Interior fitters, tilers and electricians set out lines with a small line laser. They need a light tripod that carries the laser from skirting height to eye height, on bare concrete, finished floors and uneven ground. One person sets it up and carries it between rooms or on a van shelf.

The user brings the laser roughly to height, then moves it smoothly onto a mark with one hand. The laser must not sink when that hand lets go. It must also turn to face any wall and be fixed there. Each leg needs its own length setting, and the user needs a way to see when the tripod is plumb. In corridors and on stairs the tripod must also stand with its legs less than fully spread, and keep that stance.

Lasers come with one of two threads, and both must fit without tools. The tripod is used in damp and dust. We plan 30,000 a year.

| Need | Target or limit |
|---|---|
| Load on the mounting face | 50 N |
| Mounting face, highest | at least 1,400 mm |
| Mounting face, lowest, legs fully spread | at most 620 mm |
| Folded length | at most 700 mm |
| Mass | at most 2.0 kg |
| Fine height range | at least 280 mm, covered in at most 15 s |
| Hand force to raise the load | at most 25 N |
| Load stays up, hand off, nothing locked | 50 N |
| Push along one leg, set and locked | at least 150 N |
| Hand force to lock a leg | at most 40 N |
| Side push at the mounting face before tipping, full height, loaded | at least 10 N |
| Laser threads | 5/8-11 UNC male; 1/4-20 UNC male, at most 4.5 mm long (ISO 1222) |
| Climate | −10 to 40 °C, damp |

# The design

**What the floor and the hand do to it**

The laser's 50 N and about 16 N of tripod put 22 N on each foot. With the legs 23.5° from vertical, that is 22 / cos 23.5° = 24 N along a leg. A knock or a lean is worse, so the 150 N push sizes the locks. On a smooth floor the feet also try to slide apart, and something must hold them.

**From van shelf to eye height**

1. **Three sections a leg.** The low limit of 620 mm allows a folded leg of about 579 mm from pivot to foot joint. Two sections of that length would travel about 486 mm and bring the mounting face to 1,066 mm plus the column's stroke. Even with 330 mm of column that is 1,396 mm, just short of the limit. Three sections travel 383 and 405 mm and leave height in hand. The price is three more tubes and locks.

2. **Legs at 23.5°.** At full height the tipping line between two feet is 277 mm from the centre: 66 N × 277 / 1,603 = 11.4 N of side push. At 20° it would be 9.7 N, which fails.

3. **Six-sided aluminium tubes, 24, 20 and 16 mm across flats, with 1 mm walls.** Flats stop the sections turning and give the locks a face to press. The nine tubes weigh about 0.7 kg. In steel they would weigh 2.1 kg and break the mass limit alone. Nylon shims fill the 1 mm gap between tubes, and their sprung domes take up the play. Sections overlap 60 mm at full length.

**Holding the feet together**

4. **Struts to a slider on a centre tube.** A stop inside each hinge would be simpler. But 22 N at 512 mm outside the pivot is 11.3 N·m, or about 640 N on a stop 17.5 mm from the pivot. A strut holds the same leg with 32 N. The slider also spreads all three legs equally.

5. **End ring and collet.** A ring on the tube's end stops the slider at full spread. For narrower stances a fluted ring wedges a slit acetal collet onto the tube. There the struts pull the slider down with up to about 100 N. A narrow stance at full height also needs 35 N of ballast, which hangs on a bar across the end ring. It bends the bar with 35 × 28 / 4 = 245 N·mm, or about 12 MPa.

**Locking a leg with a thumb**

6. **Cam lever, steel plate and TPU pad.** The pad reaches through a window in the outer tube and presses the inner tube into two lands. It is squeezed 0.87 of its 5 mm: 66 mm² × 0.174 × 37 MPa = about 425 N. With friction of 0.7 at the pad and 0.27 at the lands, that holds 425 × 0.7 + 850 × 0.27 = 527 N. The TPU is bought by its stiffness, with 20 MPa at its softest, so that it also holds on a wet tube, and at most 45 MPa at 20 °C, so that a hand can shut the lever. The cam stops 28° past centre, so the pad keeps the lever shut.

**Moving onto the line, and staying there**

7. **Rack and pinion.** A screw of 3 mm pitch would hold by itself, but needs 110 turns for 330 mm. A 15-tooth pinion of module 0.9 lifts 42.4 mm a turn, so the stroke takes 7.8 turns.

8. **A sprung shoe supplies the drag.** A plain rack runs back under load. The spring's rate is 70,000 × 1.7⁴ / (8 × 7.3³ × 3) = 63 N/mm. Compressed 2.9 mm, it gives about 180 N. Rubbing on both sides of the column at 0.27, that makes 97 N, against 53 N of laser and column. A knob presses the same shoe harder to lock it.

9. **Crank radius 53 mm.** Raising the load takes (53 + 97) N × 6.75 / 52.65 = 19.2 N at the grip, before losses in teeth and bearings. The arm folds.

10. **Column guided at two places 53 mm apart,** at the foot of the hub's bore and in the cover. The spring pushes midway between them and takes the play to one side. Two grooves stop the column turning.

**Two threads, one top**

11. **A lift-off adapter.** A loose thread bush gets lost. Here a 5/8 inch stud sits in an aluminium adapter, which turns on a spigot. A side knob's tip enters the spigot's groove and stops both turning and lifting. With the adapter off, the 1/4 inch stud is bare.

**How 30,000 a year shapes the pieces**

- Leg tubes and column: extruded 6063, sawn and anodised; the tubes are also drilled, and the column's ends tapped. Crush ribs in the mouldings take up the scatter in size.
- Hub, slider and fluted ring: moulded in glass-filled nylon. Hub thread and pivot holes, slider thread and eyes, and the fluted ring's thread are cut afterwards, which avoids slanted slides and turning cores.
- Cover, caps, collars, levers, crank, grip, stems, shoe and rack: moulded in the same nylon, with draft and even walls.
- End ring: moulded polypropylene, for its snap fingers. Collet and column stop: acetal. Shims: plain nylon.
- Plug, crank head and knobs: moulded round their steel inserts, whose hexagons carry the torque.
- Pinion: sintered. Shaft and small stud: cold-headed. Adapter and large stud: turned.
- Struts: stamped and bent from aluminium strip. Pressure plates: stamped spring steel. Feet: moulded EPDM. Pads: moulded TPU. Drag spring: coiled from stainless wire.
- Centre tube: sawn and turned from tube.

**Bought:** M5 sleeve nuts and screws for the pivots, M5×30 bolts, M5 nut, M6×16 and 2.2×13 screws, size 5 clip, 3×26 coiled pins, rivets and a 12×6 mm bubble level.

**Putting it together**

1. Build each leg: collars, shimmed tubes, pads, levers and pins, then stem, foot, hinge cap and strut.
2. Slide the rack into the column from below and screw on the stop, which clamps the rack's heel.
3. Drop the pinion into the hub, push the crank's shaft through and clip it.
4. Feed the column up from below. Add shoe, spring, nut and lock knob, then snap on the cover.
5. Screw in the centre tube. Fit fluted ring, collet, slider and end ring.
6. Push each leg up between its ears, fit its pivot and rivet its strut to the slider.
7. Fit plug, adapter and side knob. Set the column plumb and glue in the level.

**Against the brief**

- Load 50 N: to be tested on the whole tripod.
- Highest: met, 1,603 mm. Lowest: met, 550 mm.
- Folded: met, 604 mm with the stud.
- Mass: met by estimate, 1.6 to 1.7 kg.
- Fine range: met, 330 mm. Time: about 8 s at a turn a second, to be tested.
- Raising force: 19.2 N before losses, to be tested.
- Load stays up: met by the sum, 97 N against 53 N at normal friction. If friction falls to 0.6 of that, 360 × 0.27 × 0.6 = 58 N is left, a thin margin that 0.26 mm of wear or scatter at the spring uses up. So it isn't shown for a wet column, and is to be tested there. A spring of 112 N would leave 36 N there, and the laser would sink. With still less friction this one would let it sink too, and the spring must be stronger, within the 25 N for raising.
- Push along a leg: met by the sum, 527 N with a normal pad. With the softest pad on a wet tube, it is 66 × 0.174 × 20 × 1.24 × 0.6 = 171 N, but 0.11 mm less squeeze brings that to 150 N. The worst case is therefore open until the scatter in size and the pad's set are worked out. A 13 MPa pad would hold only about 150 × 1.24 × 0.6 = 112 N there. The pad's wet grip is to be tested, and that it does not dent the tube.
- Locking force: a 24 MPa pad would take about 20 N, so this one takes 20 × 37 / 24 = 31 N, and one of 45 MPa 20 × 45 / 24 = 38 N, estimated and to be tested, also at −10 °C, where the pad is stiffest. The limit is reached at 24 × 40 / 20 = 48 MPa, which a 45 MPa pad passes in that cold: missed there, until the lever is longer or the TPU stiffens less.
- Side push: met by the sum with the legs fully spread, 11.4 N. Missed at full height with the legs at 20° or less, unless 35 N of ballast hangs on the end ring: at 15° that gives 101 N × 187 / 1,666 = 11.3 N. At 13° it is missed even with the ballast, at 9.9 N, so the slider needs a releasable stop at 15°. Still to be worked out is a catch that holds the slider there and lets it pass for folding, with the column running inside the tube and the collet outside.
- Narrow stance: the collet must hold about 100 N, or at most 100 × 101 / 66 = 153 N with the ballast, to be tested.
- Threads: met for the 5/8 inch stud, which stands 12.5 mm above the face. The 1/4 inch stud is drawn at its limit of 4.5 mm, so its tolerance must run only downward.
- Climate: to be tested, also with dust on the rack. The rack has 2 mm to swell. The pinion is bare steel and would rust, so it needs a protective finish.

**Weak spots**

- The leg locks have no adjuster. A tired pad is replaced by driving out the lever's pin.
- The rack's heel bears on only about 13 mm², and arm and rack have little margin if someone cranks hard against the lock. This one I can't accept yet: the force that heel, teeth and arm bear must be worked out before release.
- The rack will leave the mould bowed; its slot holds it straight.
- The side screw will mark the nylon groove.
- The 1/4 inch seat is only about 15 mm across.
- More overlap than 60 mm would stiffen the legs but cost height.

I have yet to draw the slider's stop at 15°; the model below lacks it. It holds up the release, because without it the tripod can be stood too narrow, and a laser can come down.

design.py (build123d, millimetres) builds the pieces and their assembly, and ends with product, the parts list, where each made piece names the folder of its shop programs. Its other words: bodies: what moves as one, the first standing still; joins: how the copies of a body hold; joints: a tree, each at 0 in the pose drawn; stops: copies that meet at the end of a range; loops: pins that close a linkage; couples: gears, screws, belts and cables; followers: pushed along until they touch; springs: their two ends; order: each copy with the way it comes from, and how far; show: about six seconds of the product at work; carries: the load of its use; yearly: how many are made in a year; spec: the ratings, loads, sizes and flows of such a product. Part 1 of 2:

FILE: design.py
"""Crank-column tripod for laser levels: three-section legs with cam locks, a brace, a rack lift and a 5/8 inch adapter."""
from functools import cache
from math import acos, asin, cos, degrees, pi, radians, sin, tan

from build123d import *


DRAFT = 0.6
UP = (Align.CENTER, Align.CENTER, Align.MIN)
DOWN = (Align.CENTER, Align.CENTER, Align.MAX)
X, Y, Z, MINUS_X, MINUS_Y, MINUS_Z = (1, 0, 0), (0, 1, 0), (0, 0, 1), (-1, 0, 0), (0, -1, 0), (0, 0, -1)

SPREAD, MIDDLE_OUT, LOWER_OUT, RISE, CRANK_TILT, KNOB_TURN, RING_TURN = 7.8, 50, 27, 37.5, 40, 74, -62

# Legs: x points outward, and lengths run down the leg from its pivot
LEGS, WIDEST = (0, 120, 240), 23.5
PIVOT_R, LEG_INSET = 42, 3
UPPER_AF, MIDDLE_AF, LOWER_AF, CORNER = 24, 20, 16, 2.5
TUBE_STEP = (UPPER_AF - MIDDLE_AF) / 2
TUBE_WALL, TUBE_TOP, INNER_LENGTH = 1, 22, 465
CAP_TOP, CAP_W, CAP_SHOULDER, CAP_END, CAP_WALL, CAP_BAND = 17.5, 30.4, 19.5, 49, 3, 43.5
PIVOT_HOLE, BARREL_D, BARREL_L, BARREL_THREAD = 6.5, 6.4, 37, 15  # sleeve nut that a leg turns on
COLLAR_AT, COLLAR_H, COLLAR_WALL = 439, 27, 2.4
LIP, LIP_PLAY, VEE_W, VEE_H = 5, 0.25, 6, 3  # collar's lip, and its two lands that the lock presses the tube into
SEAT_PLAY, CRUSH, CRUSH_AT = 0.3, 0.04, 4.1  # a tube's end has play in its moulding, which crush ribs take up
CATCH, CATCH_D, CATCH_AT, TONGUE_L, TONGUE_T, TONGUE_ROOM = 0.8, 4, 6, 18, 1.6, 6.8  # snap that keeps a cap or collar on its tube
UPPER_LENGTH = COLLAR_AT + COLLAR_H - LIP - TUBE_TOP
MIDDLE_TOP = COLLAR_AT + 2 * COLLAR_H - LIP - INNER_LENGTH + MIDDLE_OUT
COLLAR2_AT = COLLAR_AT + COLLAR_H + MIDDLE_OUT
LOWER_END = COLLAR2_AT + COLLAR_H + LOWER_OUT
SHIM_L, SHIM_T, SHIM_NOTCH, NOTCH_IN, DOME_AT, DOME_D = 55, 0.85, 14.5, 1.5, 4.5, 6
PEG_AT, PEG_D, PEG_TIGHT, PEG_LEAD = 16, 6, 0.1, 0.25
MIDDLE_TRAVEL = COLLAR_AT + COLLAR_H - LIP - SHIM_L - MIDDLE_TOP + MIDDLE_OUT
LOWER_TRAVEL = INNER_LENGTH - LIP - SHIM_L
BALL_BELOW, BALL_D, BALL_Z = 10, 11, 11
DIMPLES, DIMPLE_AT, DIMPLE_D, DIMPLE_DEEP = (120, 240), 6, 4, 1.2
STEM_L, STEM_CORE = 26, 9
PIVOT_Z = BALL_Z + (LOWER_END + BALL_BELOW) * cos(radians(SPREAD)) + LEG_INSET * sin(radians(SPREAD))

# Leg locks
LOCK_TURN, PIN_OFF, EAR_R, KNUCKLE_H, PIN_D, PIN_L = -60, 8.2, 4.8, 16, 3, 26
LEVER_L, LEVER_T, LEVER_GAP, LEVER_REST, LEVER_OPEN = 30, 3.8, 1.3, 10, 120
CAM_R, CAM_THROW, PAST_CENTRE, PAD_HOLE, PAD_D, PAD_T = 3.5, 2, 28, 10.5, 9.2, 5
PLATE_L, PLATE_W, PLATE_T, PLATE_HOLE = 15.6, 10.4, 0.8, 3

# Brace
STRUT_L, STRUT_W, STRUT_T, STRUT_BACK, STRUT_EDGE, STRUT_TIP, STRUT_NECK, WEB_SHORT = 185, 20, 0.8, 3.5, 3.5, 2.4, 1, 6
LUG_OUT, LUG_DOWN, LUG_R, LUG_T, BRACE_R, RIVET_D = 19, 2, 3.6, 2.4, 20, 2.5
LUG_Y, EYE_D = STRUT_W / 2 - STRUT_T - 0.1, RIVET_D + 0.2
EAVE, EAVE_R = 4.6, 24
SLIDER_LOW, SLIDER_TOP, RING_D, RING_H, RING_AT = 4, 16, 41, 17.5, 17
FLUTES, FLUTE_STEP = 5, 20
NECK_D, NECK_PITCH, NECK_ROOT, NECK_RELIEF, NECK_TOP = 33, 1.5, 31, 2.65, 26  # M33x1.5
RING_THREAD, RING_STEP, COLLET_H, COLLET_T, COLLET_CONE, COLLET_SLIT = 10.5, 13, 7.5, 1.55, 12, 3
COLLET_LAND = RING_AT + RING_STEP - NECK_TOP
CENTRE_D, CENTRE_BORE, CENTRE_PITCH, END_D, END_H = 28, 25, 1, 37.8, 8.5  # M28x1
CENTRE_NOSE, CENTRE_THREAD, CENTRE_NECK, CENTRE_ROOT = 4, 21.5, 27, 26.7
END_FLOOR, BEAD_AT, BEAD_W, BEAD_DEEP = 1.2, 0.8, 2, 0.5
BAR_W, BAR_DOWN, BAR_ROOM = 2.4, 6, 22  # bar for ballast across the end ring, and the hole that a hook or cord reaches it through

# Hub: z = 0 at the leg pivots
HUB_R, HUB_TOP, HUB_LOW, BOSS_R, BOSS_LOW = 25.5, 28, -19, 18, -37
HUB_IN, HUB_FLOOR, SLEEVE_R, RIB, HUB_RECESS, HUB_THREAD = 23, -16, 14.4, 2.6, 3, 16
EAR_IN, EAR_OUT, EAR_TIP, EAR_WIDEST, ROOF, ROOF_END = 15, 20, 54.5, -6, 18.3, 40.5
LEVEL_AT, LEVEL_R, VIAL_D, VIAL_H = 35.2, 11, 12, 6
COVER_R, COVER_TOP, WINDOW_X, WINDOW_TOP, WINDOW_W = 25.8, 35, 8, 5, 6.5
HOOK_TURN = degrees(acos(WINDOW_X / HUB_IN))
LOCK_Z, LOCK_SEAT, LOCK_SLOT, LOCK_BOSS, SHOE_BACK, SHOE_END = -3.5, 22.4, 12.2, 28, 14.5, 20  # column lock at the back
DRAG_Z, DRAG_SEAT, DRAG_D, DRAG_WIRE, DRAG_COILS, DRAG_FREE = 7.5, 13, 9, 1.7, 3, 12.5  # its spring, midway between the column's guides
NUT_AT, DRAG_AT = (LOCK_SEAT + (z - HUB_FLOOR) * tan(radians(DRAFT)) for z in (LOCK_Z - 4, DRAG_Z - DRAG_D / 2))
DRAG_L = round(DRAG_AT - DRAG_SEAT, 1)

# Lift
COLUMN_D, STROKE, COLUMN_WALL, KEY_R, PORT_D = 23, 330, 1.2, 1.5, 5
COLUMN_L = STROKE + COVER_TOP - HUB_LOW
COLUMN_LOW = COVER_TOP + RISE - COLUMN_L
MODULE, FLANK, TEETH, PINION_W, PINION_BORE, BACKLASH = 0.9, 25, 15, 11, 5.1, 0.25  # pinion
LIFT = pi * MODULE * TEETH / 360  # mm a degree of the crank
RACK_BACK, RACK_LINE, RACK_W, DOVETAIL = 6, 8.55, 14, 16
RACK_SWELL, RACK_EDGE, GATE_ROOM, HEEL_AT, HEEL_TOE, HEEL_H = 2, 6.75, 0.7, 4.6, 9.5, 2.5
CRANK_X, CRANK_Z, CRANK_D, CRANK_BOSS = RACK_LINE + MODULE * TEETH / 2, 18, 16, 33
SHAFT_D, SHAFT_HEX, STUB_D, STUB_L, CLIP_AT, CLIP_D, CLIP_W = 6, 5, 4.8, 3, 6.5, 5, 0.75
SHAFT_HEAD, INSERT_AF, INSERT_H = 33.5, 8, 4.5  # hexagons that key shaft and stud in their mouldings
NOSE_AT, NOSE_D, STOP_H, STOP_BOSS, PORT_THREAD = 23, 10.5, 4, 15.2, 16
FOLD_AT, HEAD_END, FOLD, FOLD_SCREW, FOLD_HOLE = 45, 48.5, 135, 5.3, 2.35
ARM_W, ARM_T, ARM_LEAN, ARM_FIRST, ARM_SECOND, ARM_RECESS = 7.5, 6, 11, 40.5, 30, 0.8
SLOT_FLOOR = CRANK_D / 2 * tan(radians(ARM_LEAN)) + ARM_W / 2 / cos(radians(ARM_LEAN))
KNEE = Vector(ARM_FIRST, 0).rotate(Axis.Z, FOLD - ARM_LEAN)
GRIP_AT = KNEE - Vector(ARM_SECOND, 0)
GRIP_D, GRIP_L, GRIP_RIBS, AXLE_D, AXLE_L, AXLE_SINK = 13.5, 23, 14, 4, 15, 2.5

# Mount
PLUG_D, PLUG_H, ADAPTER_D, ADAPTER_H, FLANGE_D, FLANGE_H = 34, 3.5, 35, 38.5, 49, 3
RECESS_D, RECESS_H, KNOB_Z, KNOB_BOLT = 22, 2, 13.5, 30
SPIGOT_D, SPIGOT_H, GROOVE_D, GROOVE_W, SOCKET_H = 16, 20, 13, 5.4, 27
SMALL_D, SMALL_PITCH, SMALL_OUT, SMALL_IN, SMALL_HEX_AT = 6.35, 1.27, 4.5, 13, 4  # 1/4-20 UNC camera thread to ISO 1222
STUD_D, STUD_PITCH, STUD_H, STUD_DEPTH = 15.875, 25.4 / 11, 14.5, 1.25  # 5/8-11 UNC instrument thread
SMALL_UNDER, STUD_UNDER = 0.08, 0.13  # off the basic diameters, so that both threads are class 2A when plated
SHANK_D, SHANK_TIGHT, SHANK_L = 12, 0.09, 8.5


def brace(angle):
    """Height of the slider's rivets and the struts' lean, with the legs at this angle."""
    rivet = Vector(-LEG_INSET - LUG_OUT, 0, -COLLAR_AT - LUG_DOWN).rotate(Axis.Y, -angle)
    lean = asin((PIVOT_R + rivet.X - BRACE_R) / STRUT_L)
    return rivet.Z + STRUT_L * cos(lean), degrees(lean)


def reach(angle):
    """From a lever's pin to its cam's face, with the lever opened so far."""
    return CAM_R + CAM_THROW * cos(radians(angle - PAST_CENTRE))


PLATE_AT = PIN_OFF - reach(0) - PLATE_T  # from the outer tube
SLIDER_Z, STRUT_LEAN = brace(SPREAD)
END_Z = brace(WIDEST)[0] - SLIDER_LOW - END_H
CENTRE_L = round(HUB_LOW - END_Z - END_FLOOR, 2)


def hexagon(af, corner=CORNER):
    """A leg's section, with flats toward x."""
    with BuildSketch() as s:
        RegularPolygon(af / 2, 6, major_radius=False, rotation=30)
        fillet(s.vertices(), corner)
    return s.sketch


def drafted(shape, start, end, angle=DRAFT):
    """An outline at height start, drawn to height end; it narrows on the way, or widens with a negative angle."""
    plane = Plane((0, 0, start), z_dir=(0, 0, end - start))
    prisms = [Solid.extrude(Pos(0, 0, start) * face, (0, 0, end - start)) for face in shape.faces()]
    return Part() + [s.draft([f for f in s.faces() if abs(f.normal_at().Z) < 0.5], plane, angle) if angle else s for s in prisms]


def turned(*points):
    """A body of revolution from (radius, height) corners."""
    with BuildPart() as p:
        with BuildSketch(Plane.XZ):
            Polygon(*points, align=None)
        revolve(axis=Axis.Z)
    return p.part


def rod(d, start, way, length, angle=0):
    """A cylinder, or a cone with draft, from a point along a direction."""
    tip = d / 2 - length * tan(radians(angle))
    plane = Plane(start, z_dir=way)
    return Solid.make_cone(d / 2, tip, length, plane) if angle else Solid.make_cylinder(d / 2, length, plane)


def boss(d, top, high):
    """A low cone that stands on the plane x = 0."""
    return Solid.make_cone(d / 2, top / 2, high, Plane.YZ)


def crush_rib(length, flank):
    """Its crest runs along z from 0, narrowing for draft, and its body lies toward +x. A ramp at its end meets the tube first."""
    with BuildPart() as p:
        for z, crest in ((0, 0.4), (length, 0.03)):
            with BuildSketch(Plane.XY.offset(z)):
                Polygon((0, -crest), (0.6, -crest - flank), (0.6, crest + flank), (0, crest), align=None)
        loft(ruled=True)
        split(bisect_by=Plane((0, 0, length - 3), z_dir=(-3, 0, 0.5)), keep=Keep.BOTTOM)
    return p.part


# ---------------------------------------------------------------- legs

def tube_holes(af):
    """(point, direction, diameter) of the holes in a leg tube whose top is at z = 0."""
    length = UPPER_LENGTH if af == UPPER_AF else INNER_LENGTH

    def hole(turn, z, d):
        out = Vector(1, 0, 0).rotate(Axis.Z, turn)
        return out * af / 2 + Vector(0, 0, z), -out, d

    pegs = [hole(LOCK_TURN + turn, -PEG_AT, PEG_D) for turn in (0, 180)]
    lock = [hole(LOCK_TURN, COLLAR_H / 2 - LIP - length, PAD_HOLE), hole(0, CATCH_AT - length, CATCH_D)]
    return {UPPER_AF: [hole(180, -CATCH_AT, CATCH_D)] + lock, MIDDLE_AF: pegs + lock, LOWER_AF: pegs}[af]


def tube_section(af):
    with BuildSketch() as s:
        add(hexagon(af))
        add(hexagon(af - 2 * TUBE_WALL, CORNER - TUBE_WALL), mode=Mode.SUBTRACT)
    return s.sketch


def leg_tube(af, length):
    with BuildPart() as p:
        extrude(tube_section(af), -length)
        for at, way, d in tube_holes(af):
            add(rod(d, at, way, 3), mode=Mode.SUBTRACT)
    return p.part


def make_upper_tube():
    return leg_tube(UPPER_AF, UPPER_LENGTH)


def make_middle_tube():
    return leg_tube(MIDDLE_AF, INNER_LENGTH)


def make_lower_tube():
    """Two dimples are staked into the groove of the foot stem."""
    dimple = Rot(0, 0, 180) * boss(DIMPLE_D, DIMPLE_D - 2 * DIMPLE_DEEP, DIMPLE_DEEP)
    with BuildPart() as p:
        add(leg_tube(LOWER_AF, INNER_LENGTH))
        for turn in DIMPLES:
            for radius, mode in ((LOWER_AF / 2 - TUBE_WALL, Mode.ADD), (LOWER_AF / 2, Mode.SUBTRACT)):
                add(Rot(0, 0, turn) * Pos(radius, 0, DIMPLE_AT - INNER_LENGTH) * dimple, mode=mode)
    return p.part


def shim_shell(af):
    # Two of these wrap the top of a sliding tube, guide it and end its travel; the notch passes the pad.
    # A hollow dome on each flat springs against the outer tube and takes up the play.
    # The peg is pressed into the tube's hole, so that the shim stays on until the outer tube shuts it in
    peg, high = (PEG_D + PEG_TIGHT) / 2, TUBE_WALL - 0.05
    dome = Pos(0, 0, -DOME_AT) * boss(DOME_D, 2, TUBE_STEP - TUBE_WALL - SHIM_T + CRUSH)
    with BuildPart() as p:
        with BuildSketch():
            add(hexagon(af + 2 * SHIM_T, CORNER + SHIM_T))
            add(hexagon(af), mode=Mode.SUBTRACT)
            split(bisect_by=Plane.YZ.offset(1))
        extrude(amount=-SHIM_L)
        with Locations((af / 2 - NOTCH_IN, 0, -SHIM_L)):
            Box(5, af, SHIM_NOTCH, align=(Align.MIN, Align.CENTER, Align.MIN), mode=Mode.SUBTRACT)
        for radius, mode in ((af / 2 + SHIM_T, Mode.ADD), (af / 2, Mode.SUBTRACT)):
            with PolarLocations(radius, 3, -60, 180):
                add(dome, mode=mode)
        with Locations((af / 2, 0, -PEG_AT)):
            add(turned((0, 0), (peg, 0), (peg, high - PEG_LEAD), (peg - PEG_LEAD, high), (0, high)), rotation=(0, -90, 0))
    return p.part


def make_shim():
    return shim_shell(MIDDLE_AF)


def make_small_shim():
    return shim_shell(LOWER_AF)


def catch_room(af):
    """The slot round a socket's tongue and the recess that thins it, which a side core forms."""
    with BuildPart() as p:
        with BuildSketch(Plane.YZ.offset(af / 2 - CATCH)):
            Rectangle(TONGUE_ROOM, TONGUE_L, align=(Align.CENTER, Align.MIN))
            SlotCenterPoint((0, TONGUE_L), (0, CATCH_AT), CATCH_D - 0.2, mode=Mode.SUBTRACT)
        extrude(amount=30)
        with Locations((af / 2 + SEAT_PLAY + TONGUE_T, 0, 0)):
            Box(30, TONGUE_ROOM, TONGUE_L, align=(Align.MIN, Align.CENTER, Align.MIN))
    return p.part


def socket(af, depth):
    # The room for a tube's end, from its shoulder at z = 0. Ribs grip the tube; the pip of a tongue on +x snaps into its hole
    face, low, high = af / 2, CATCH_AT - CATCH_D / 2, CATCH_AT + CATCH_D / 2
    with BuildPart() as pip:
        with BuildSketch(Plane.XZ):
            Polygon((face + 1, low), (face - CATCH, low), (face - CATCH, low + 1.2), (face + SEAT_PLAY, high), (face + 1, high), align=None)
        extrude(amount=CATCH_D, both=True)
        add(rod(CATCH_D - 0.2, (face + 1, 0, CATCH_AT), MINUS_X, 2), mode=Mode.INTERSECT)
    with BuildPart() as p:
        add(drafted(hexagon(af + SEAT_PLAY), 0, depth, -DRAFT))
        with PolarLocations(face - CRUSH, 6):
            with Locations((0, CRUSH_AT), (0, -CRUSH_AT)):
                add(crush_rib(depth, 0.3), mode=Mode.SUBTRACT)
        add(pip.part, mode=Mode.SUBTRACT)
        add(catch_room(af))
    return p.part


CAP_SOCKET, COLLAR_SOCKET = Pos(0, 0, -TUBE_TOP) * Rot(0, 180, 0), Pos(0, 0, LIP - COLLAR_H)


def make_hinge_cap():
    """z = 0 at the pivot, on the leg's axis. The head is cored from both sides, which the hub's ears hide.
    Its cheeks lean with the ears' draft: it enters narrow end first, and the pivot screw draws the ears flat on it."""
    half, pivot = UPPER_AF / 2 + CAP_WALL, Vector(LEG_INSET, 0)
    crown, back = (Vector(CAP_TOP, 0).rotate(Axis.Z, turn) + pivot for turn in (88, 128))
    cheek = Plane(pivot + (0, 0, EAR_IN), z_dir=Vector(0, tan(radians(DRAFT)), 1).rotate(Axis.Z, -WIDEST / 2))
    with BuildSketch() as side:
        with BuildLine():
            Polyline((half + 0.3, 1.5 - CAP_SHOULDER), (half - 0.3, -0.5 - CAP_SHOULDER), (-12, -0.5 - CAP_SHOULDER), (-11.5, 0), back)
            RadiusArc(back, crown, CAP_TOP)
            ThreePointArc(crown, (13.3, 0), (half + 0.3, 1.5 - CAP_SHOULDER))
        make_face()
    with BuildSketch() as pocket:
        with BuildLine():
            Polyline((3, 13.6), (-1, 14.4), (-6, 11.8), (-9, -0.5), (-9.5, 3 - CAP_SHOULDER), (7, 3 - CAP_SHOULDER))
            ThreePointArc((7, 3 - CAP_SHOULDER), (11.2, -13.5), (12.3, -8.5))
            ThreePointArc((12.3, -8.5), (10.1, 2.5), (3, 13.6))
        make_face()
        with Locations(pivot):
            Circle(5.3, mode=Mode.SUBTRACT)
            Rectangle(30, 2.2, mode=Mode.SUBTRACT)
            Rectangle(2.4, 20, align=(Align.CENTER, Align.MAX), mode=Mode.SUBTRACT)
    with BuildPart() as head:
        add(drafted(side.sketch, 0, CAP_W / 2))
        add(drafted(pocket.sketch, CAP_W / 2, 1.3), mode=Mode.SUBTRACT)
        add(rod(PIVOT_HOLE, pivot, Z, CAP_W, -DRAFT), mode=Mode.SUBTRACT)
        split(bisect_by=cheek, keep=Keep.BOTTOM)
        mirror(about=Plane.XY)
    with BuildSketch() as sleeve:  # its flats are crowned for draft
        add(hexagon(2 * half, CORNER + 1))
        Polygon((half, 0), (half - 0.25, 20), (0.25 - half, 20), (-half, 0), (0.25 - half, -20), (half - 0.25, -20), align=None, mode=Mode.INTERSECT)
    with BuildPart() as p:
        with BuildSketch(Plane.YZ):
            Polygon((0, -CAP_SHOULDER), (-20, -0.25 - CAP_SHOULDER), (-20, -CAP_END), (20, -CAP_END), (20, -0.25 - CAP_SHOULDER), align=None)
        extrude(amount=20, both=True)
        add(drafted(sleeve.sketch, 0, -CAP_BAND, 0), mode=Mode.INTERSECT)
        add(head.part, rotation=(90, 0, 0))
        with BuildSketch(Plane.XY.offset(-CAP_BAND)):
            add(sleeve.sketch.scale(1.025))
        with BuildSketch(Plane.XY.offset(-CAP_END)):
            add(sleeve.sketch.scale(0.93))
        loft()
        add(CAP_SOCKET * socket(UPPER_AF, CAP_END - TUBE_TOP), mode=Mode.SUBTRACT)
        add(drafted(hexagon(UPPER_AF - 2 * TUBE_WALL), -TUBE_TOP, 0.8 - CAP_SHOULDER, 3), mode=Mode.SUBTRACT)
    return p.part


def lever_pin(af):
    return Vector(af / 2 + PIN_OFF, 0).rotate(Axis.Z, LOCK_TURN)


def knuckle_room(af):
    """The slot between a collar's ears, open to the tube, which a side core forms. It draws toward -y, so one side leans."""
    face, half, back = af / 2, PLATE_W / 2 + 0.4, af / 2 + PIN_OFF - CAM_R
    draw = Vector(40, 0).rotate(Axis.Z, -90 - LOCK_TURN)
    with BuildPart() as p:
        with BuildSketch(Plane.YZ.offset(face - 0.5)):
            with Locations((0, -COLLAR_H / 2)):
                Rectangle(80, KNUCKLE_H + 0.1)
        extrude(amount=60, taper=-DRAFT - 0.1)
        with BuildSketch():
            near, far = Vector(face - 0.5, 0.4 - half), Vector(back, 9)
            Polygon(near, near + draw.rotate(Axis.Z, -1), far + draw, far, (back, half), (face - 0.5, half), align=None)
        extrude(amount=-COLLAR_H, mode=Mode.INTERSECT)
    return p.part.rotate(Axis.Z, LOCK_TURN)

def collar(af):
    """z = 0 at its top. Two faces of the hexagon run on and meet in the lever's ears."""
    plain, long, inner = af / 2 + COLLAR_WALL, lever_pin(af).X + EAR_R, af / 2 - TUBE_STEP
    faces = [(0, long), (60, plain), (120, plain), (180, plain), (240, long)]
    corners = []
    for (a, da), (b, db) in zip(faces, faces[1:] + [(360, long)]):
        along = (db - da * cos(radians(b - a))) / sin(radians(b - a))
        corners.append(Vector(da, along).rotate(Axis.Z, a))
    with BuildSketch() as plan:
        Polygon(*corners, align=None)
        fillet(plan.vertices(), EAR_R)
    with BuildPart() as land:  # two of them make a vee opposite the pad
        with BuildSketch(Plane.XZ):
            Polygon((0, -LIP), (1, -LIP), (1, 0), (LIP_PLAY, 0), (0, VEE_H - LIP), align=None)
        extrude(amount=VEE_W / 2, both=True)
    with BuildPart() as p:
        add(drafted(plan.sketch, -LUG_DOWN, 0, 4))
        add(drafted(plan.sketch, -LUG_DOWN, -COLLAR_H))
        add(COLLAR_SOCKET * socket(af, COLLAR_H - LIP), mode=Mode.SUBTRACT)
        add(drafted(hexagon(2 * (inner + LIP_PLAY)), -COLLAR_H, LIP - COLLAR_H, -DRAFT), mode=Mode.SUBTRACT)
        with PolarLocations(inner + 0.02, 2, LOCK_TURN + 120, 240):
            add(COLLAR_SOCKET * land.part)
        add(knuckle_room(af), mode=Mode.SUBTRACT)
        add(rod(PIN_D, lever_pin(af), MINUS_Z, COLLAR_H), mode=Mode.SUBTRACT)
    return p.part

def make_upper_collar():
    root = -UPPER_AF / 2 - 1
    with BuildSketch(Plane.XZ) as side:
        with Locations((-LUG_OUT, -LUG_DOWN)):
            Circle(LUG_R)
        Polygon((-LUG_OUT - LUG_R * 0.8, -LUG_DOWN - LUG_R * 0.6), (root, -17), (root, 0), (-LUG_OUT, LUG_R - LUG_DOWN), align=None)
    with BuildSketch() as plan:
        with Locations(*[(-LUG_OUT, s * (LUG_Y - LUG_T / 2 - 0.3)) for s in (1, -1)]):
            Rectangle(20, LUG_T + 0.6)
    with BuildPart() as p:
        add(drafted(plan.sketch, -LUG_DOWN, 3))
        add(drafted(plan.sketch, -LUG_DOWN, -COLLAR_H))
        extrude(side.sketch, LUG_Y, both=True, mode=Mode.INTERSECT)
        add(collar(UPPER_AF))
        add(rod(EYE_D, (-LUG_OUT, -LUG_Y, -LUG_DOWN), Y, 2 * LUG_Y), mode=Mode.SUBTRACT)
    return p.part


def make_lower_collar():
    return collar(MIDDLE_AF)


def make_lever():
    """About its pin, shut: the cam has passed centre, and a rib behind the blade lies on the collar."""
    inner, half = EAR_R + 0.02, COLLAR_H / 2 - 0.2
    under, outer = inner + LEVER_GAP, inner + LEVER_GAP + LEVER_T
    cam = Vector(1, 0).rotate(Axis.Z, 180 + LOCK_TURN + PAST_CENTRE)
    nose, heel = cam * CAM_THROW, cam * (CAM_R - EAR_R)
    with BuildSketch() as blade:
        with BuildLine():
            Polyline((outer - 1.2, LEVER_L + 1), (under + 0.4, LEVER_L + 1), (under, 2.5), (inner, 0.5), (inner, -3), (outer - 0.7, -0.5))
            ThreePointArc((outer - 0.7, -0.5), (outer, LEVER_L / 2), (outer - 1.2, LEVER_L + 1))
        make_face()
    with BuildSketch() as knuckle:
        SlotCenterPoint((nose + heel) / 2, nose, 2 * CAM_R)
        Polygon((inner, -3), (under + 0.5, 0), (under + 0.5, 1.5), (0, 1.5), (1.5, -4.1), align=None)
        with Locations((inner, LEVER_REST)):
            Rectangle(LEVER_GAP + 1, 2, align=(Align.MIN, Align.CENTER))
    with BuildPart() as p:
        add(drafted(blade.sketch, 0, half))
        with BuildSketch(Plane.YZ):
            with BuildLine():
                Polyline((LEVER_L - 5.5, half), (-4, half), (-4, -half), (LEVER_L - 5.5, -half))
                ThreePointArc((LEVER_L - 5.5, -half), (LEVER_L, 0), (LEVER_L - 5.5, half))
            make_face()
        extrude(amount=2 * outer, mode=Mode.INTERSECT)
        add(drafted(knuckle.sketch, 0, KNUCKLE_H / 2))
        add(rod(PIN_D + 0.15, (0, 0, 0), Z, half), mode=Mode.SUBTRACT)
        mirror(about=Plane.XY)
    return p.part


def make_pad():
    # TPU of 37 MPa, and 20 at its softest. At its free length, z = 0 at its back; its pip carries the plate. Shut, it is squeezed 0.87, to about 425 N
    pip = PLATE_HOLE / 2 + CRUSH
    return turned((0, -PAD_T), (PAD_D / 2 - 0.06, -PAD_T), (PAD_D / 2, 0), (pip, 0), (pip, PLATE_T - 0.2), (0, PLATE_T - 0.2))


def make_pressure_plate():  # the greased cam slides on it, and it spreads the force over the whole pad
    with BuildPart() as p:
        with BuildSketch():
            RectangleRounded(PLATE_L, PLATE_W, 1)
            Circle(PLATE_HOLE / 2, mode=Mode.SUBTRACT)
        extrude(amount=PLATE_T)
    return p.part


def stem_core():
    top, low = STEM_CORE / 2, -BALL_BELOW - 1.5
    return turned((0, STEM_L), (top, STEM_L), (top - 0.3, 0), (1.3, -0.5), (1.1, low), (0, low))


def make_foot_stem():
    """z = 0 at the tube's end. Ribs centre it in the tube, whose dimples lock in its groove."""
    bore = LOWER_AF / 2 - TUBE_WALL
    root, half = bore - DIMPLE_DEEP, DIMPLE_D / 2 - DIMPLE_DEEP
    with BuildPart() as p:
        extrude(hexagon(2 * bore - SEAT_PLAY, CORNER - TUBE_WALL), STEM_L)
        chamfer(p.faces().sort_by(Axis.Z)[-1].edges(), 0.8)
        with PolarLocations(bore + CRUSH, 6):
            add(crush_rib(STEM_L - 1, 1.2), rotation=(0, 0, 180))
        add(turned((root, DIMPLE_AT - half), (root + 3, DIMPLE_AT - half - 3), (root + 3, DIMPLE_AT + half + 3), (root, DIMPLE_AT + half)), mode=Mode.SUBTRACT)
        extrude(hexagon(LOWER_AF + 3, CORNER + 1), -2.5)
        add(turned((0, -2.5), (9, -2.5), (3.2, -3.7), (3, -BALL_BELOW), (0, -BALL_BELOW)))
        with Locations((0, 0, -BALL_BELOW)):
            Sphere(BALL_D / 2)
        add(stem_core(), mode=Mode.SUBTRACT)
    return p.part


def make_foot():
    """Rubber; its socket is snapped over the stem's ball and grips it."""
    with BuildPart() as p:
        add(turned((0, 3.2), (4, 3.2), (5, 0), (9, 0), (10.8, 7.5), (14.3, 8), (14.6, 9.5), (14.2, 11), (11.4, 11.4), (11, 13.4), (9.6, 13.4), (8.6, 7),
                   (7.6, 3), (6.4, 3),
                   (7.3, 8), (7.3, BALL_Z), (6.4, BALL_Z + 3), (0, BALL_Z + 3)))
        fillet([e for e in p.edges().filter_by(GeomType.CIRCLE) if e.radius > 10 or e.center().Z < 1], 0.7)
        with Locations((0, 0, BALL_Z)):
            Sphere(BALL_D / 2 - 0.1, mode=Mode.SUBTRACT)
    return p.part


# ---------------------------------------------------------------- brace

def make_strut():
    """A channel along x from rivet to rivet, with its web toward +z. The flanges run on past the web as eyes."""
    with BuildPart() as p:
        with BuildSketch(Plane.YZ.offset(WEB_SHORT)):
            with Locations((0, STRUT_BACK)):
                RectangleRounded(STRUT_W, 20, 2 * STRUT_T, align=(Align.CENTER, Align.MAX))
            with Locations((0, STRUT_BACK - STRUT_T)):
                RectangleRounded(STRUT_W - 2 * STRUT_T, 18, STRUT_T, align=(Align.CENTER, Align.MAX), mode=Mode.SUBTRACT)
            Rectangle(STRUT_W, 2 * STRUT_EDGE, mode=Mode.INTERSECT)
        extrude(amount=STRUT_L - 2 * WEB_SHORT)
        with BuildSketch(Plane.XZ.offset(STRUT_W / 2), Plane.XZ.offset(STRUT_T - STRUT_W / 2)):
            with Locations((0, -STRUT_EDGE)):
                Rectangle(STRUT_L, STRUT_EDGE + STRUT_NECK, align=Align.MIN)
            with Locations((0, 0), (STRUT_L, 0)):
                RectangleRounded(2 * STRUT_EDGE, 2 * STRUT_EDGE, STRUT_TIP)
                Circle(RIVET_D / 2 + 0.05, mode=Mode.SUBTRACT)
        extrude(amount=-STRUT_T)
    return p.part


def slider_moulding():
    """z = 0 at its rivets. Three hoods cover the struts' ends; the neck takes the fluted ring."""
    eave, bore = EAVE, CENTRE_D / 2 + 0.15
    with BuildSketch(Plane.XZ) as roof:
        with BuildLine():
            Polyline((17, SLIDER_TOP), (11, SLIDER_TOP), (11, eave), (EAVE_R, eave))
            RadiusArc((EAVE_R, eave), (17, SLIDER_TOP), -14)
        make_face()
    with BuildSketch(Plane.XZ) as lug:
        with Locations((BRACE_R, 0)):
            Circle(LUG_R)
        Polygon((11, -LUG_R), (BRACE_R, -LUG_R), (BRACE_R + LUG_R, 0), (BRACE_R + LUG_R + 0.1, eave), (11, eave), align=None)
    with BuildSketch() as wide:
        Rectangle(60, 2 * (LUG_Y + 2.2))
    with BuildSketch() as narrow:
        Rectangle(60, 2 * LUG_Y)
    with BuildSketch() as between:
        Rectangle(60, 2 * (LUG_Y - LUG_T))
    with BuildPart() as hood:
        extrude(roof.sketch, STRUT_W, both=True)
        add(drafted(wide.sketch, eave, SLIDER_TOP, 4), mode=Mode.INTERSECT)
        with BuildPart():
            extrude(lug.sketch, STRUT_W, both=True)
            add(drafted(narrow.sketch, eave, -SLIDER_LOW), mode=Mode.INTERSECT)
        with BuildPart(mode=Mode.SUBTRACT):
            with BuildSketch(Plane.XZ):
                Polygon((11, -5), (26, -5), (26, -1.5), (22, -1.5), (21.7, eave), (19.8, 10.5), (17.4, 12.5), (17.25, eave), (11, eave), align=None)
            extrude(amount=STRUT_W, both=True)
            add(drafted(between.sketch, -5, SLIDER_TOP), mode=Mode.INTERSECT)
    neck = NECK_D / 2
    with BuildPart() as p:
        with PolarLocations(0, len(LEGS)):
            add(hood.part)
        add(turned((0, -SLIDER_LOW), (16.8, -SLIDER_LOW), (17.2, eave), (17, SLIDER_TOP), (neck + 0.05, SLIDER_TOP),
                   (neck - 0.04, NECK_TOP - 0.8), (neck - 0.8, NECK_TOP), (0, NECK_TOP)))
        with Locations((-bore - 0.6, 0, NECK_TOP)):  # keys the collet
            Box(1.1, 1.5, 2, align=UP)
        add(rod(2 * bore, (0, 0, NECK_TOP), MINUS_Z, NECK_TOP + SLIDER_LOW, -DRAFT), mode=Mode.SUBTRACT)
    return p.part


def make_slider():  # the shop's moulds have no slanted slides and turn no cores: eyes and thread are cut after moulding
    with BuildPart() as p:
        add(slider_moulding())
        add(turned((NECK_ROOT / 2, SLIDER_TOP), (RING_D, SLIDER_TOP), (RING_D, SLIDER_TOP + NECK_RELIEF), (NECK_ROOT / 2, SLIDER_TOP + NECK_RELIEF)),
            mode=Mode.SUBTRACT)
        with PolarLocations(BRACE_R, len(LEGS)):
            add(rod(EYE_D, (0, -LUG_Y, 0), Y, 2 * LUG_Y), mode=Mode.SUBTRACT)
    return p.part


def collet_radius(z):
    """Outside of the collet's cone, which starts level with the step in the fluted ring."""
    return CENTRE_D / 2 - 0.04 + COLLET_T - (z - COLLET_LAND) * tan(radians(COLLET_CONE))


def make_collet():
    # A slit wedge ring, which the fluted ring's cone shuts on the centre tube
    out = collet_radius(COLLET_LAND)
    inside = out - COLLET_T
    with BuildPart() as p:
        add(turned((inside, 0), (out + 0.04, 0), (out, COLLET_LAND), (collet_radius(COLLET_H), COLLET_H), (inside, COLLET_H)))
        with Locations((-CENTRE_D / 2, 0, 0)):
            Box(6, COLLET_SLIT, COLLET_H, align=UP, mode=Mode.SUBTRACT)
    return p.part


def fluted_ring_moulding():
    base, core = NECK_TOP - RING_AT, (NECK_D - NECK_PITCH) / 2
    with BuildPart() as p:
        Cone(RING_D / 2 + 0.1, RING_D / 2 - 0.1, RING_H, align=UP)
        chamfer(p.edges().sort_by(Axis.Z)[-1], 0.6)
        for start in (0, 180):
            with PolarLocations(RING_D / 2 + 0.7, FLUTES, start, FLUTES * FLUTE_STEP):
                Cone(2.2, 2.5, RING_H, align=UP, mode=Mode.SUBTRACT)
        add(turned((0, 0), (core + 0.1, 0), (core - 0.04, RING_STEP), (collet_radius(RING_STEP - base) - 0.04, RING_STEP),
                   (collet_radius(RING_H - base) - 0.04, RING_H), (0, RING_H)), mode=Mode.SUBTRACT)
    return p.part


def make_fluted_ring():  # the collet's nut; its thread is cut after moulding
    with BuildPart() as p:
        add(fluted_ring_moulding())
        Cylinder(NECK_D / 2, RING_THREAD, align=UP, mode=Mode.SUBTRACT)
    return p.part


def make_centre_tube():
    """z = 0 at its top, which seats in the hub."""
    out, root, bore, bead = CENTRE_D / 2, CENTRE_ROOT / 2, CENTRE_BORE / 2, BEAD_AT - CENTRE_L
    return turned((bore, 0), (root, 0), (root, out - root - CENTRE_NOSE), (out, -CENTRE_NOSE), (out, -CENTRE_THREAD), (root, -CENTRE_THREAD),
                  (root, -CENTRE_NECK),
                  (out, root - out - CENTRE_NECK), (out, bead + BEAD_W), (out - BEAD_DEEP, bead + BEAD_W), (out - BEAD_DEEP, bead), (out, bead),
                  (out, 0.5 - CENTRE_L), (out - 0.5, -CENTRE_L), (bore, -CENTRE_L))


def finger_room():  # six pockets in the end ring, parted by ribs
    with BuildSketch() as s:
        Circle(END_D / 2 - 1.5)
        Circle(CENTRE_D / 2 - 1, mode=Mode.SUBTRACT)
        with PolarLocations(CENTRE_D / 2, 6):
            Rectangle(12, 1.2, mode=Mode.SUBTRACT)
        Rectangle(END_D, BAR_W + 0.2, mode=Mode.SUBTRACT)  # the two ribs over the bar are wider than it, so that the pockets draw
    return drafted(s.sketch, 0, END_H - 1.3)


def make_end_ring():
    """Caps the centre tube and stops the slider. Six fingers snap into the tube's groove, and ballast hangs on the bar."""
    inside, crest, out, bead = CENTRE_D / 2 + 0.05, CENTRE_D / 2 - BEAD_DEEP + 0.02, END_D / 2, END_FLOOR + BEAD_AT
    with BuildSketch() as slits:
        with PolarLocations(inside + 0.5, 6):
            Rectangle(4, 4.5)
    with BuildPart() as fingers:
        add(turned((inside, END_FLOOR), (inside + 1, END_FLOOR), (inside + 1.15, END_H - 1), (inside + 0.05, END_H - 1), (inside, bead + BEAD_W),
                   (crest, bead + 0.6), (crest, bead + 0.05), (inside, bead)))
        add(drafted(slits.sketch, 0, END_H), mode=Mode.SUBTRACT)
    with BuildSketch() as bar:
        Rectangle(2 * out - 0.6, BAR_W)
    with BuildPart() as p:
        add(turned((0, 0), (out, 0), (out - 0.1, END_H), (inside + 0.14, END_H), (inside + 0.06, END_FLOOR), (0, END_FLOOR)))
        fillet(p.faces().sort_by(Axis.Z)[-1].outer_wire().edges(), 0.8)
        add(finger_room(), mode=Mode.SUBTRACT)
        Cylinder(BAR_ROOM / 2, END_FLOOR, align=UP, mode=Mode.SUBTRACT)
        add(drafted(bar.sketch, END_FLOOR, -BAR_DOWN))
        add(fingers.part)
    return p.part


# ---------------------------------------------------------------- hub

def cap_room():
    """The room between two ears, open downward; 2 x EAR_IN wide at the pivot."""
    with BuildSketch() as s:
        with Locations((35, 0)):
            Rectangle(70, 2 * (EAR_IN - HUB_LOW * tan(radians(DRAFT))))
    return drafted(s.sketch, HUB_LOW, ROOF)


@cache
def ears():
    """Two ears with raised rims, and the roof between them."""
    with BuildSketch(Plane.XZ) as side:
        with BuildLine():
            Polyline((44, -17), (8, HUB_LOW + 0.2), (8, HUB_TOP - 0.5), (18, HUB_TOP - 0.5))
            brow = TangentArc((18, HUB_TOP - 0.5), (EAR_TIP, EAR_WIDEST + 1), tangent=(1, 0))
            TangentArc(brow @ 1, (44, -17), tangent=brow % 1)
        make_face()
    with BuildSketch() as saddle:
        Rectangle(120, 2 * EAR_IN - 2)
    with BuildPart() as p:
        extrude(side.sketch, EAR_OUT)
        fillet(p.faces().sort_by(Axis.Y)[0].edges(), 0.8)
        with BuildSketch(Plane.XZ.offset(EAR_OUT)):
            add(side.sketch_local)
            offset(amount=-1.6)
        extrude(amount=-1, taper=62, mode=Mode.SUBTRACT)
        mirror(about=Plane.XZ)
        add(cap_room(), mode=Mode.SUBTRACT)
        add(drafted(saddle.sketch, ROOF + 3.2, HUB_TOP, -20), mode=Mode.SUBTRACT)
        with Locations((ROOF_END, 0, ROOF)):
            Box(10, 2 * (EAR_IN - ROOF * tan(radians(DRAFT))), 3, align=(Align.MIN, Align.CENTER, Align.MIN), mode=Mode.SUBTRACT)
    return p.part


def guide_hole(play):
    """The column's outline with its two keys."""
    with BuildSketch() as s:
        Circle(COLUMN_D / 2 + play)
        with Locations((0, COLUMN_D / 2), (0, -COLUMN_D / 2)):
            Circle(KEY_R - play, mode=Mode.SUBTRACT)
    return s.sketch


def hub_cores():
    """What the side cores leave open: both crank bearings and a hook window, the other window, the lock screw's hole."""
    with BuildSketch(Plane.XZ) as window:
        with Locations((WINDOW_X, WINDOW_TOP)):
            Rectangle(WINDOW_W, 3.5, align=(Align.CENTER, Align.MAX))
        with Locations((WINDOW_X, WINDOW_TOP - 3.5)):
            Circle(WINDOW_W / 2)
    with BuildPart() as right:
        extrude(window.sketch.moved(Location((0, 18.5, 0))), 20, dir=(0, 1, 0), taper=-DRAFT)
    with BuildPart() as left:
        add(right.part.mirror(Plane.XZ))
    bearing = rod(SHAFT_D + 0.15, (CRANK_X, -CLIP_AT, CRANK_Z), MINUS_Y, NOSE_AT,
                  -DRAFT) + rod(NOSE_D + 0.4, (CRANK_X, 0.5 - NOSE_AT, CRANK_Z), MINUS_Y, 12, -DRAFT)
    bearing += rod(STUB_D + 0.15, (CRANK_X, -CLIP_AT, CRANK_Z), Y, CLIP_AT + PINION_W / 2 + STUB_L + 0.5)
    return [left.part, bearing], [right.part], [rod(5.3, (1 - LOCK_SEAT, 0, LOCK_Z), MINUS_X, LOCK_BOSS - LOCK_SEAT + 2)]


def hub_moulding():
    pinion_y = (-CLIP_AT - CLIP_W - 0.1, PINION_W / 2 + 0.3)
    with BuildSketch() as lug:
        with Locations((LEVEL_AT, 0)):
            Circle(LEVEL_R)
            Rectangle(LEVEL_AT - 15, 2 * LEVEL_R, align=(Align.MAX, Align.CENTER))
    with BuildPart() as pod:
        add(drafted(lug.sketch, ROOF, HUB_TOP - 0.2, 2))
        fillet(pod.faces().sort_by(Axis.Z)[-1].edges(), 1.5)
    with BuildPart() as blister:  # in front of the pinion
        add(rod(27, (HUB_R, 0, ROOF + 1), Z, 6, 8))
        fillet(blister.edges().sort_by(Axis.Z)[-1], 4)
    with BuildSketch() as lug_room:
        offset(lug.sketch, -2.6)
    with BuildSketch() as waist:  # blends the ears into the body
        Circle(HUB_R + 0.1)
        with PolarLocations(0, len(LEGS)):
            Rectangle(32, 2 * EAR_OUT - 2, align=(Align.MIN, Align.CENTER))
        fillet([v for v in waist.vertices() if Vector(v).length < HUB_R + 1], 10)
        with PolarLocations(0, len(LEGS)):
            Rectangle(40, 2 * EAR_IN + 3, align=(Align.MIN, Align.CENTER), mode=Mode.SUBTRACT)
        Circle(31, mode=Mode.INTERSECT)
    with BuildSketch() as vial_room:
        with Locations((HUB_R, 0)):
            Rectangle(10, 2 * LEVEL_R - 5)
        with Locations((LEVEL_AT, 0)):
            Circle(VIAL_D / 2 + 1.7, mode=Mode.SUBTRACT)
    with BuildSketch() as pockets:  # between sleeve and wall, parted by ribs
        Circle(HUB_IN)
        Circle(SLEEVE_R, mode=Mode.SUBTRACT)
        Rectangle(RIB - 0.8, 60, mode=Mode.SUBTRACT)
        with Locations((15, pinion_y[0] - RIB / 2), (15, pinion_y[1] + RIB / 2)):
            Rectangle(30, RIB, mode=Mode.SUBTRACT)
        with Locations((-15, 0)):
            Rectangle(30, LOCK_SLOT + 2 * RIB + 0.4, mode=Mode.SUBTRACT)
    with BuildSketch() as pinion_room:
        with Locations((5, pinion_y[0] + 0.1)):
            Rectangle(HUB_IN - 4.8, pinion_y[1] - pinion_y[0] - 0.2, align=Align.MIN)
    with BuildSketch() as lock_room:
        with Locations((-LOCK_SEAT, 0)):
            Rectangle(LOCK_SEAT - 5, LOCK_SLOT, align=(Align.MIN, Align.CENTER))
    with BuildPart() as p:
        with PolarLocations(0, len(LEGS)):
            add(ears())
        add(drafted(waist.sketch, HUB_LOW + 1.5, HUB_TOP - 2, 0))
        add(blister.part)
        add(rod(21, (HUB_R, 0, ROOF), Z, 4, 25), mode=Mode.SUBTRACT)
        for turn in LEGS[1:]:
            add(pod.part, rotation=(0, 0, turn))
        add(drafted(lug_room.sketch, ROOF, HUB_TOP - 3, 2), rotation=(0, 0, LEGS[2]), mode=Mode.SUBTRACT)
        add(drafted(vial_room.sketch, ROOF, HUB_TOP - 3), rotation=(0, 0, LEGS[1]), mode=Mode.SUBTRACT)
        add(turned((0, BOSS_LOW), (BOSS_R - 2, BOSS_LOW), (BOSS_R - 0.3, BOSS_LOW + 4), (BOSS_R, HUB_LOW), (HUB_R - 0.4, HUB_LOW), (HUB_R, ROOF),
                   (HUB_R - 0.15, HUB_TOP), (0, HUB_TOP)))
        add(rod(CRANK_D, (CRANK_X, -CRANK_BOSS, CRANK_Z), Y, 17, -DRAFT))
        add(rod(14, (-HUB_IN, 0, LOCK_Z), MINUS_X, LOCK_BOSS - HUB_IN, 10))
        add(rod(2 * HUB_IN, (0, 0, HUB_TOP), MINUS_Z, HUB_RECESS), mode=Mode.SUBTRACT)
        add(drafted(pockets.sketch, HUB_TOP - HUB_RECESS, HUB_FLOOR), mode=Mode.SUBTRACT)
        add(drafted(guide_hole(0.15), HUB_LOW, HUB_TOP, -DRAFT), mode=Mode.SUBTRACT)
        add(drafted(pinion_room.sketch, CRANK_Z - 8.5, HUB_TOP, -DRAFT), mode=Mode.SUBTRACT)
        add(drafted(lock_room.sketch, HUB_FLOOR, HUB_TOP, -DRAFT), mode=Mode.SUBTRACT)
        add(rod(CENTRE_D - CENTRE_PITCH - 0.1, (0, 0, HUB_LOW), MINUS_Z, HUB_LOW - BOSS_LOW, -DRAFT), mode=Mode.SUBTRACT)
        add([core for side in hub_cores() for core in side], mode=Mode.SUBTRACT)
        add(rod(VIAL_D + 0.25, Vector(LEVEL_AT, 0, HUB_TOP).rotate(Axis.Z, LEGS[1]), MINUS_Z, VIAL_H, DRAFT), mode=Mode.SUBTRACT)
    return p.part

def make_hub():  # the shop's moulds have no slanted slides and turn no cores: pivot holes and thread are cut after moulding
    with BuildPart() as p:
        add(hub_moulding())
        add(rod(CENTRE_D, (0, 0, BOSS_LOW), Z, HUB_THREAD), mode=Mode.SUBTRACT)
        with PolarLocations(PIVOT_R, len(LEGS)):
            add(rod(PIVOT_HOLE, (0, -EAR_OUT, 0), Y, 2 * EAR_OUT), mode=Mode.SUBTRACT)
    return p.part


def make_cover():
    """In the hub's coordinates. It is the column's upper guide; two hooks snap into the hub's windows."""
    lip, low = HUB_IN - 0.1, HUB_TOP - HUB_RECESS + 0.5
    with BuildSketch(Plane.XZ) as side:
        with BuildLine():
            Polyline((COVER_R - 3, COVER_TOP - 1.2), (COVER_R - 3.6, COVER_TOP), (0, COVER_TOP), (0, HUB_TOP + 2), (SLEEVE_R - 0.4, HUB_TOP + 2),
                     (SLEEVE_R - 0.2, COVER_TOP - 2.6),
                     (lip - 1.9, COVER_TOP - 2.6), (lip - 1.6, low), (lip, low), (lip, HUB_TOP), (COVER_R, HUB_TOP), (COVER_R - 0.1, HUB_TOP + 3.5))
            RadiusArc((COVER_R - 0.1, HUB_TOP + 3.5), (COVER_R - 3, COVER_TOP - 1.2), -3.4)
        make_face()
    with BuildSketch() as plan:
        Rectangle(60, 4.6)
    with BuildPart() as hook:
        with BuildSketch(Plane.XZ):
            Polygon((lip - 1.7, low), (lip - 1.4, WINDOW_TOP - 3.5), (lip - 0.4, WINDOW_TOP - 3.5), (lip + 0.5, WINDOW_TOP - 0.7),
                    (lip + 0.5, WINDOW_TOP - 0.05),
                    (lip - 0.3, WINDOW_TOP - 0.05), (lip - 0.15, low), align=None)
        extrude(amount=3, both=True)
        add(drafted(plan.sketch, low, 0), mode=Mode.INTERSECT)
    with BuildPart() as p:
        revolve(side.sketch, Axis.Z)
        add(drafted(guide_hole(0.15), COVER_TOP - 1, HUB_TOP, -DRAFT), mode=Mode.SUBTRACT)
        add(rod(COLUMN_D + 2.4, (0, 0, COVER_TOP), MINUS_Z, 1, 20), mode=Mode.SUBTRACT)
        for turn in (HOOK_TURN, -HOOK_TURN):
            add(hook.part, rotation=(0, 0, turn))
    return p.part

# ---------------------------------------------------------------- lift

def dovetail(play):
    lean = 6 * tan(radians(DOVETAIL))
    back, half = RACK_BACK - play / 3, RACK_W / 2 + play
    with BuildSketch() as s:
        Polygon((back, -half), (back + 6, lean - half), (back + 6, half - lean), (back, half), align=None)
    return s.sketch


def column_section():
    # A tube with a dovetail for the rack, two key grooves and a screw port
    keys, slot = ((0, COLUMN_D / 2), (0, -COLUMN_D / 2)), dovetail(0.1)
    with BuildSketch() as void:
        Circle(COLUMN_D / 2 - COLUMN_WALL)
        with Locations((RACK_BACK - 0.1 - COLUMN_WALL, 0)):
            Rectangle(10, COLUMN_D, align=(Align.MIN, Align.CENTER), mode=Mode.SUBTRACT)
        with Locations(*keys):
            Circle(KEY_R + COLUMN_WALL, mode=Mode.SUBTRACT)
        Circle(PORT_D / 2 + 2.4, mode=Mode.SUBTRACT)
        Rectangle(COLUMN_D, COLUMN_WALL + 0.3, mode=Mode.SUBTRACT)
        Rectangle(RACK_BACK, PORT_D + 2, align=(Align.MIN, Align.CENTER), mode=Mode.SUBTRACT)
        fillet(void.vertices(), 0.5)
    with BuildSketch() as s:
        Circle(COLUMN_D / 2)
        add(slot, mode=Mode.SUBTRACT)
        with Locations(*keys):
            Circle(KEY_R, mode=Mode.SUBTRACT)
        fillet([v for v in s.vertices() if v.X > RACK_BACK + 1], 0.4)
        with Locations((slot.bounding_box().min.X, 0)):  # reliefs in the dovetail's corners clear the rack's gate and flash
            RectangleRounded(1, 2 * (RACK_EDGE + GATE_ROOM), 0.3, align=(Align.MIN, Align.CENTER), mode=Mode.SUBTRACT)
        add(void.sketch, mode=Mode.SUBTRACT)
        Circle(PORT_D / 2, mode=Mode.SUBTRACT)
    return s.sketch


def make_column():
    with BuildPart() as p:
        extrude(column_section(), COLUMN_L)
        add(rod(6, (0, 0, 0), Z, PORT_THREAD), mode=Mode.SUBTRACT)  # M6 for the stop
        add(rod(SMALL_D, (0, 0, COLUMN_L), MINUS_Z, PORT_THREAD), mode=Mode.SUBTRACT)  # 1/4-20 UNC for the plug
    return p.part


def make_rack():
    """In the column's coordinates. The stop clamps its heel to the column's foot; at the top it has room to swell, and its teeth run out."""
    pitch, flank, length = pi * MODULE, tan(radians(FLANK)), COLUMN_L - RACK_SWELL
    tip, root = RACK_LINE + MODULE, RACK_LINE - 1.25 * MODULE
    first = (CRANK_Z - COLUMN_LOW + LIFT * (270 - CRANK_TILT)) % pitch + pitch  # in mesh with the pinion
    gap = lambda x: pitch / 4 + BACKLASH / 4 + (x - RACK_LINE) * flank
    teeth = [(x, first + k * pitch + side * gap(x)) for k in range(int((length - first) / pitch) + 1)
             for x, side in ((tip, -1), (root, -1), (root, 1), (tip, 1))][:-2]
    with BuildPart() as p:
        with BuildSketch(Plane.XZ):
            Polygon((RACK_BACK, 0), (tip, 0), *teeth, (root, length), (RACK_BACK, length), align=None)
        extrude(amount=RACK_EDGE, both=True)
        extrude(dovetail(0), COLUMN_L, both=True, mode=Mode.INTERSECT)
        with BuildSketch():  # the heel reaches under the column round the stop's boss; its long toe is on the side away from the gate
            with Locations((HEEL_AT, -HEEL_TOE)):
                Rectangle(tip - HEEL_AT, HEEL_TOE + RACK_EDGE, align=Align.MIN)
            Circle(COLUMN_D / 2, mode=Mode.INTERSECT)
            Circle(STOP_BOSS / 2 + 0.1, mode=Mode.SUBTRACT)
        extrude(amount=-HEEL_H)
    return p.part


def pinion_outline():  # involute teeth, whose steep pressure angle thickens the rack's roots
    pitch = MODULE * TEETH / 2
    base, tip, root = pitch * cos(radians(FLANK)), pitch + MODULE, pitch - 1.25 * MODULE
    involute = lambda r: tan(acos(base / r)) - acos(base / r)
    half = lambda r: degrees((pi * MODULE - BACKLASH) / 4 / pitch + involute(pitch) - involute(r))
    left, right = ([Vector(r, 0).rotate(Axis.Z, side * half(r)) for r in (base, pitch, tip)] for side in (1, -1))
    with BuildSketch() as tooth:
        with BuildLine():
            ThreePointArc(*left)
            ThreePointArc(*right)
            Line(left[2], right[2])
            Polyline(left[0], left[0] * 0.85, right[0] * 0.85, right[0])
        make_face()
    with BuildSketch() as wheel:
        Circle(root)
        with PolarLocations(0, TEETH):
            add(tooth.sketch)
        fillet([v for v in wheel.vertices() if Vector(v).length < root + 0.01], 0.25)
    return wheel.sketch


def make_pinion():  # keyed on the shaft's hexagon
    with BuildPart() as p:
        with BuildSketch():
            add(pinion_outline())
            RegularPolygon(PINION_BORE / 2, 6, major_radius=False, mode=Mode.SUBTRACT)
        extrude(amount=PINION_W / 2, both=True)
    return p.part


@cache
def make_shaft():
    # z = 0 in the middle of the pinion; its hexagon head is moulded into the crank head
    with BuildPart() as p:
        add(turned((0, PINION_W / 2), (SHAFT_D / 2, PINION_W / 2), (SHAFT_D / 2, CLIP_AT), (CLIP_D / 2, CLIP_AT), (CLIP_D / 2, CLIP_AT + CLIP_W),
                   (SHAFT_D / 2, CLIP_AT + CLIP_W),
                   (SHAFT_D / 2, SHAFT_HEAD), (0, SHAFT_HEAD)))
        with BuildSketch():
            RegularPolygon(SHAFT_HEX / 2, 6, major_radius=False)
        extrude(amount=PINION_W / 2, both=True)
        add(rod(STUB_D, (0, 0, -PINION_W / 2), MINUS_Z, STUB_L))
        with BuildSketch(Plane.XY.offset(SHAFT_HEAD)):
            RegularPolygon(INSERT_AF / 2, 6, major_radius=False)
        extrude(amount=INSERT_H)
    return p.part


def fold_hole():
    """Counterbore, clearance hole and pilot of the screw that the arm folds on."""
    return [rod(4.6, (0, FOLD_SCREW, FOLD_AT), Y, 4), rod(FOLD_HOLE, (0, 0, FOLD_AT), Y, FOLD_SCREW), rod(1.85, (0, 0, FOLD_AT), MINUS_Y, CRANK_D / 2 + 1)]


def make_crank_head():
    """In the shaft's coordinates."""
    foot = CRANK_BOSS + 0.3
    with BuildSketch() as slot:
        Rectangle(2 * CRANK_D, ARM_T + 0.12)
    with BuildPart() as p:
        add(turned((0, NOSE_AT), (NOSE_D / 2 - 0.05, NOSE_AT), (NOSE_D / 2 + 0.06, foot), (CRANK_D / 2 + 0.1, foot),
                   (CRANK_D / 2 - 0.05, HEAD_END - 0.6), (CRANK_D / 2 - 0.6, HEAD_END), (0, HEAD_END)))
        add(drafted(slot.sketch, FOLD_AT - SLOT_FLOOR, HEAD_END, -DRAFT), mode=Mode.SUBTRACT)
        add(fold_hole(), mode=Mode.SUBTRACT)
        add(make_shaft(), mode=Mode.SUBTRACT)
    return p.part


def axle_hole():
    back = GRIP_AT - (0, ARM_W / 2 + 0.5)
    return [rod(AXLE_D + 0.1, back, (0, 1, 0), ARM_W + 1), rod(7.4, back, (0, 1, 0), AXLE_SINK + 0.5)]
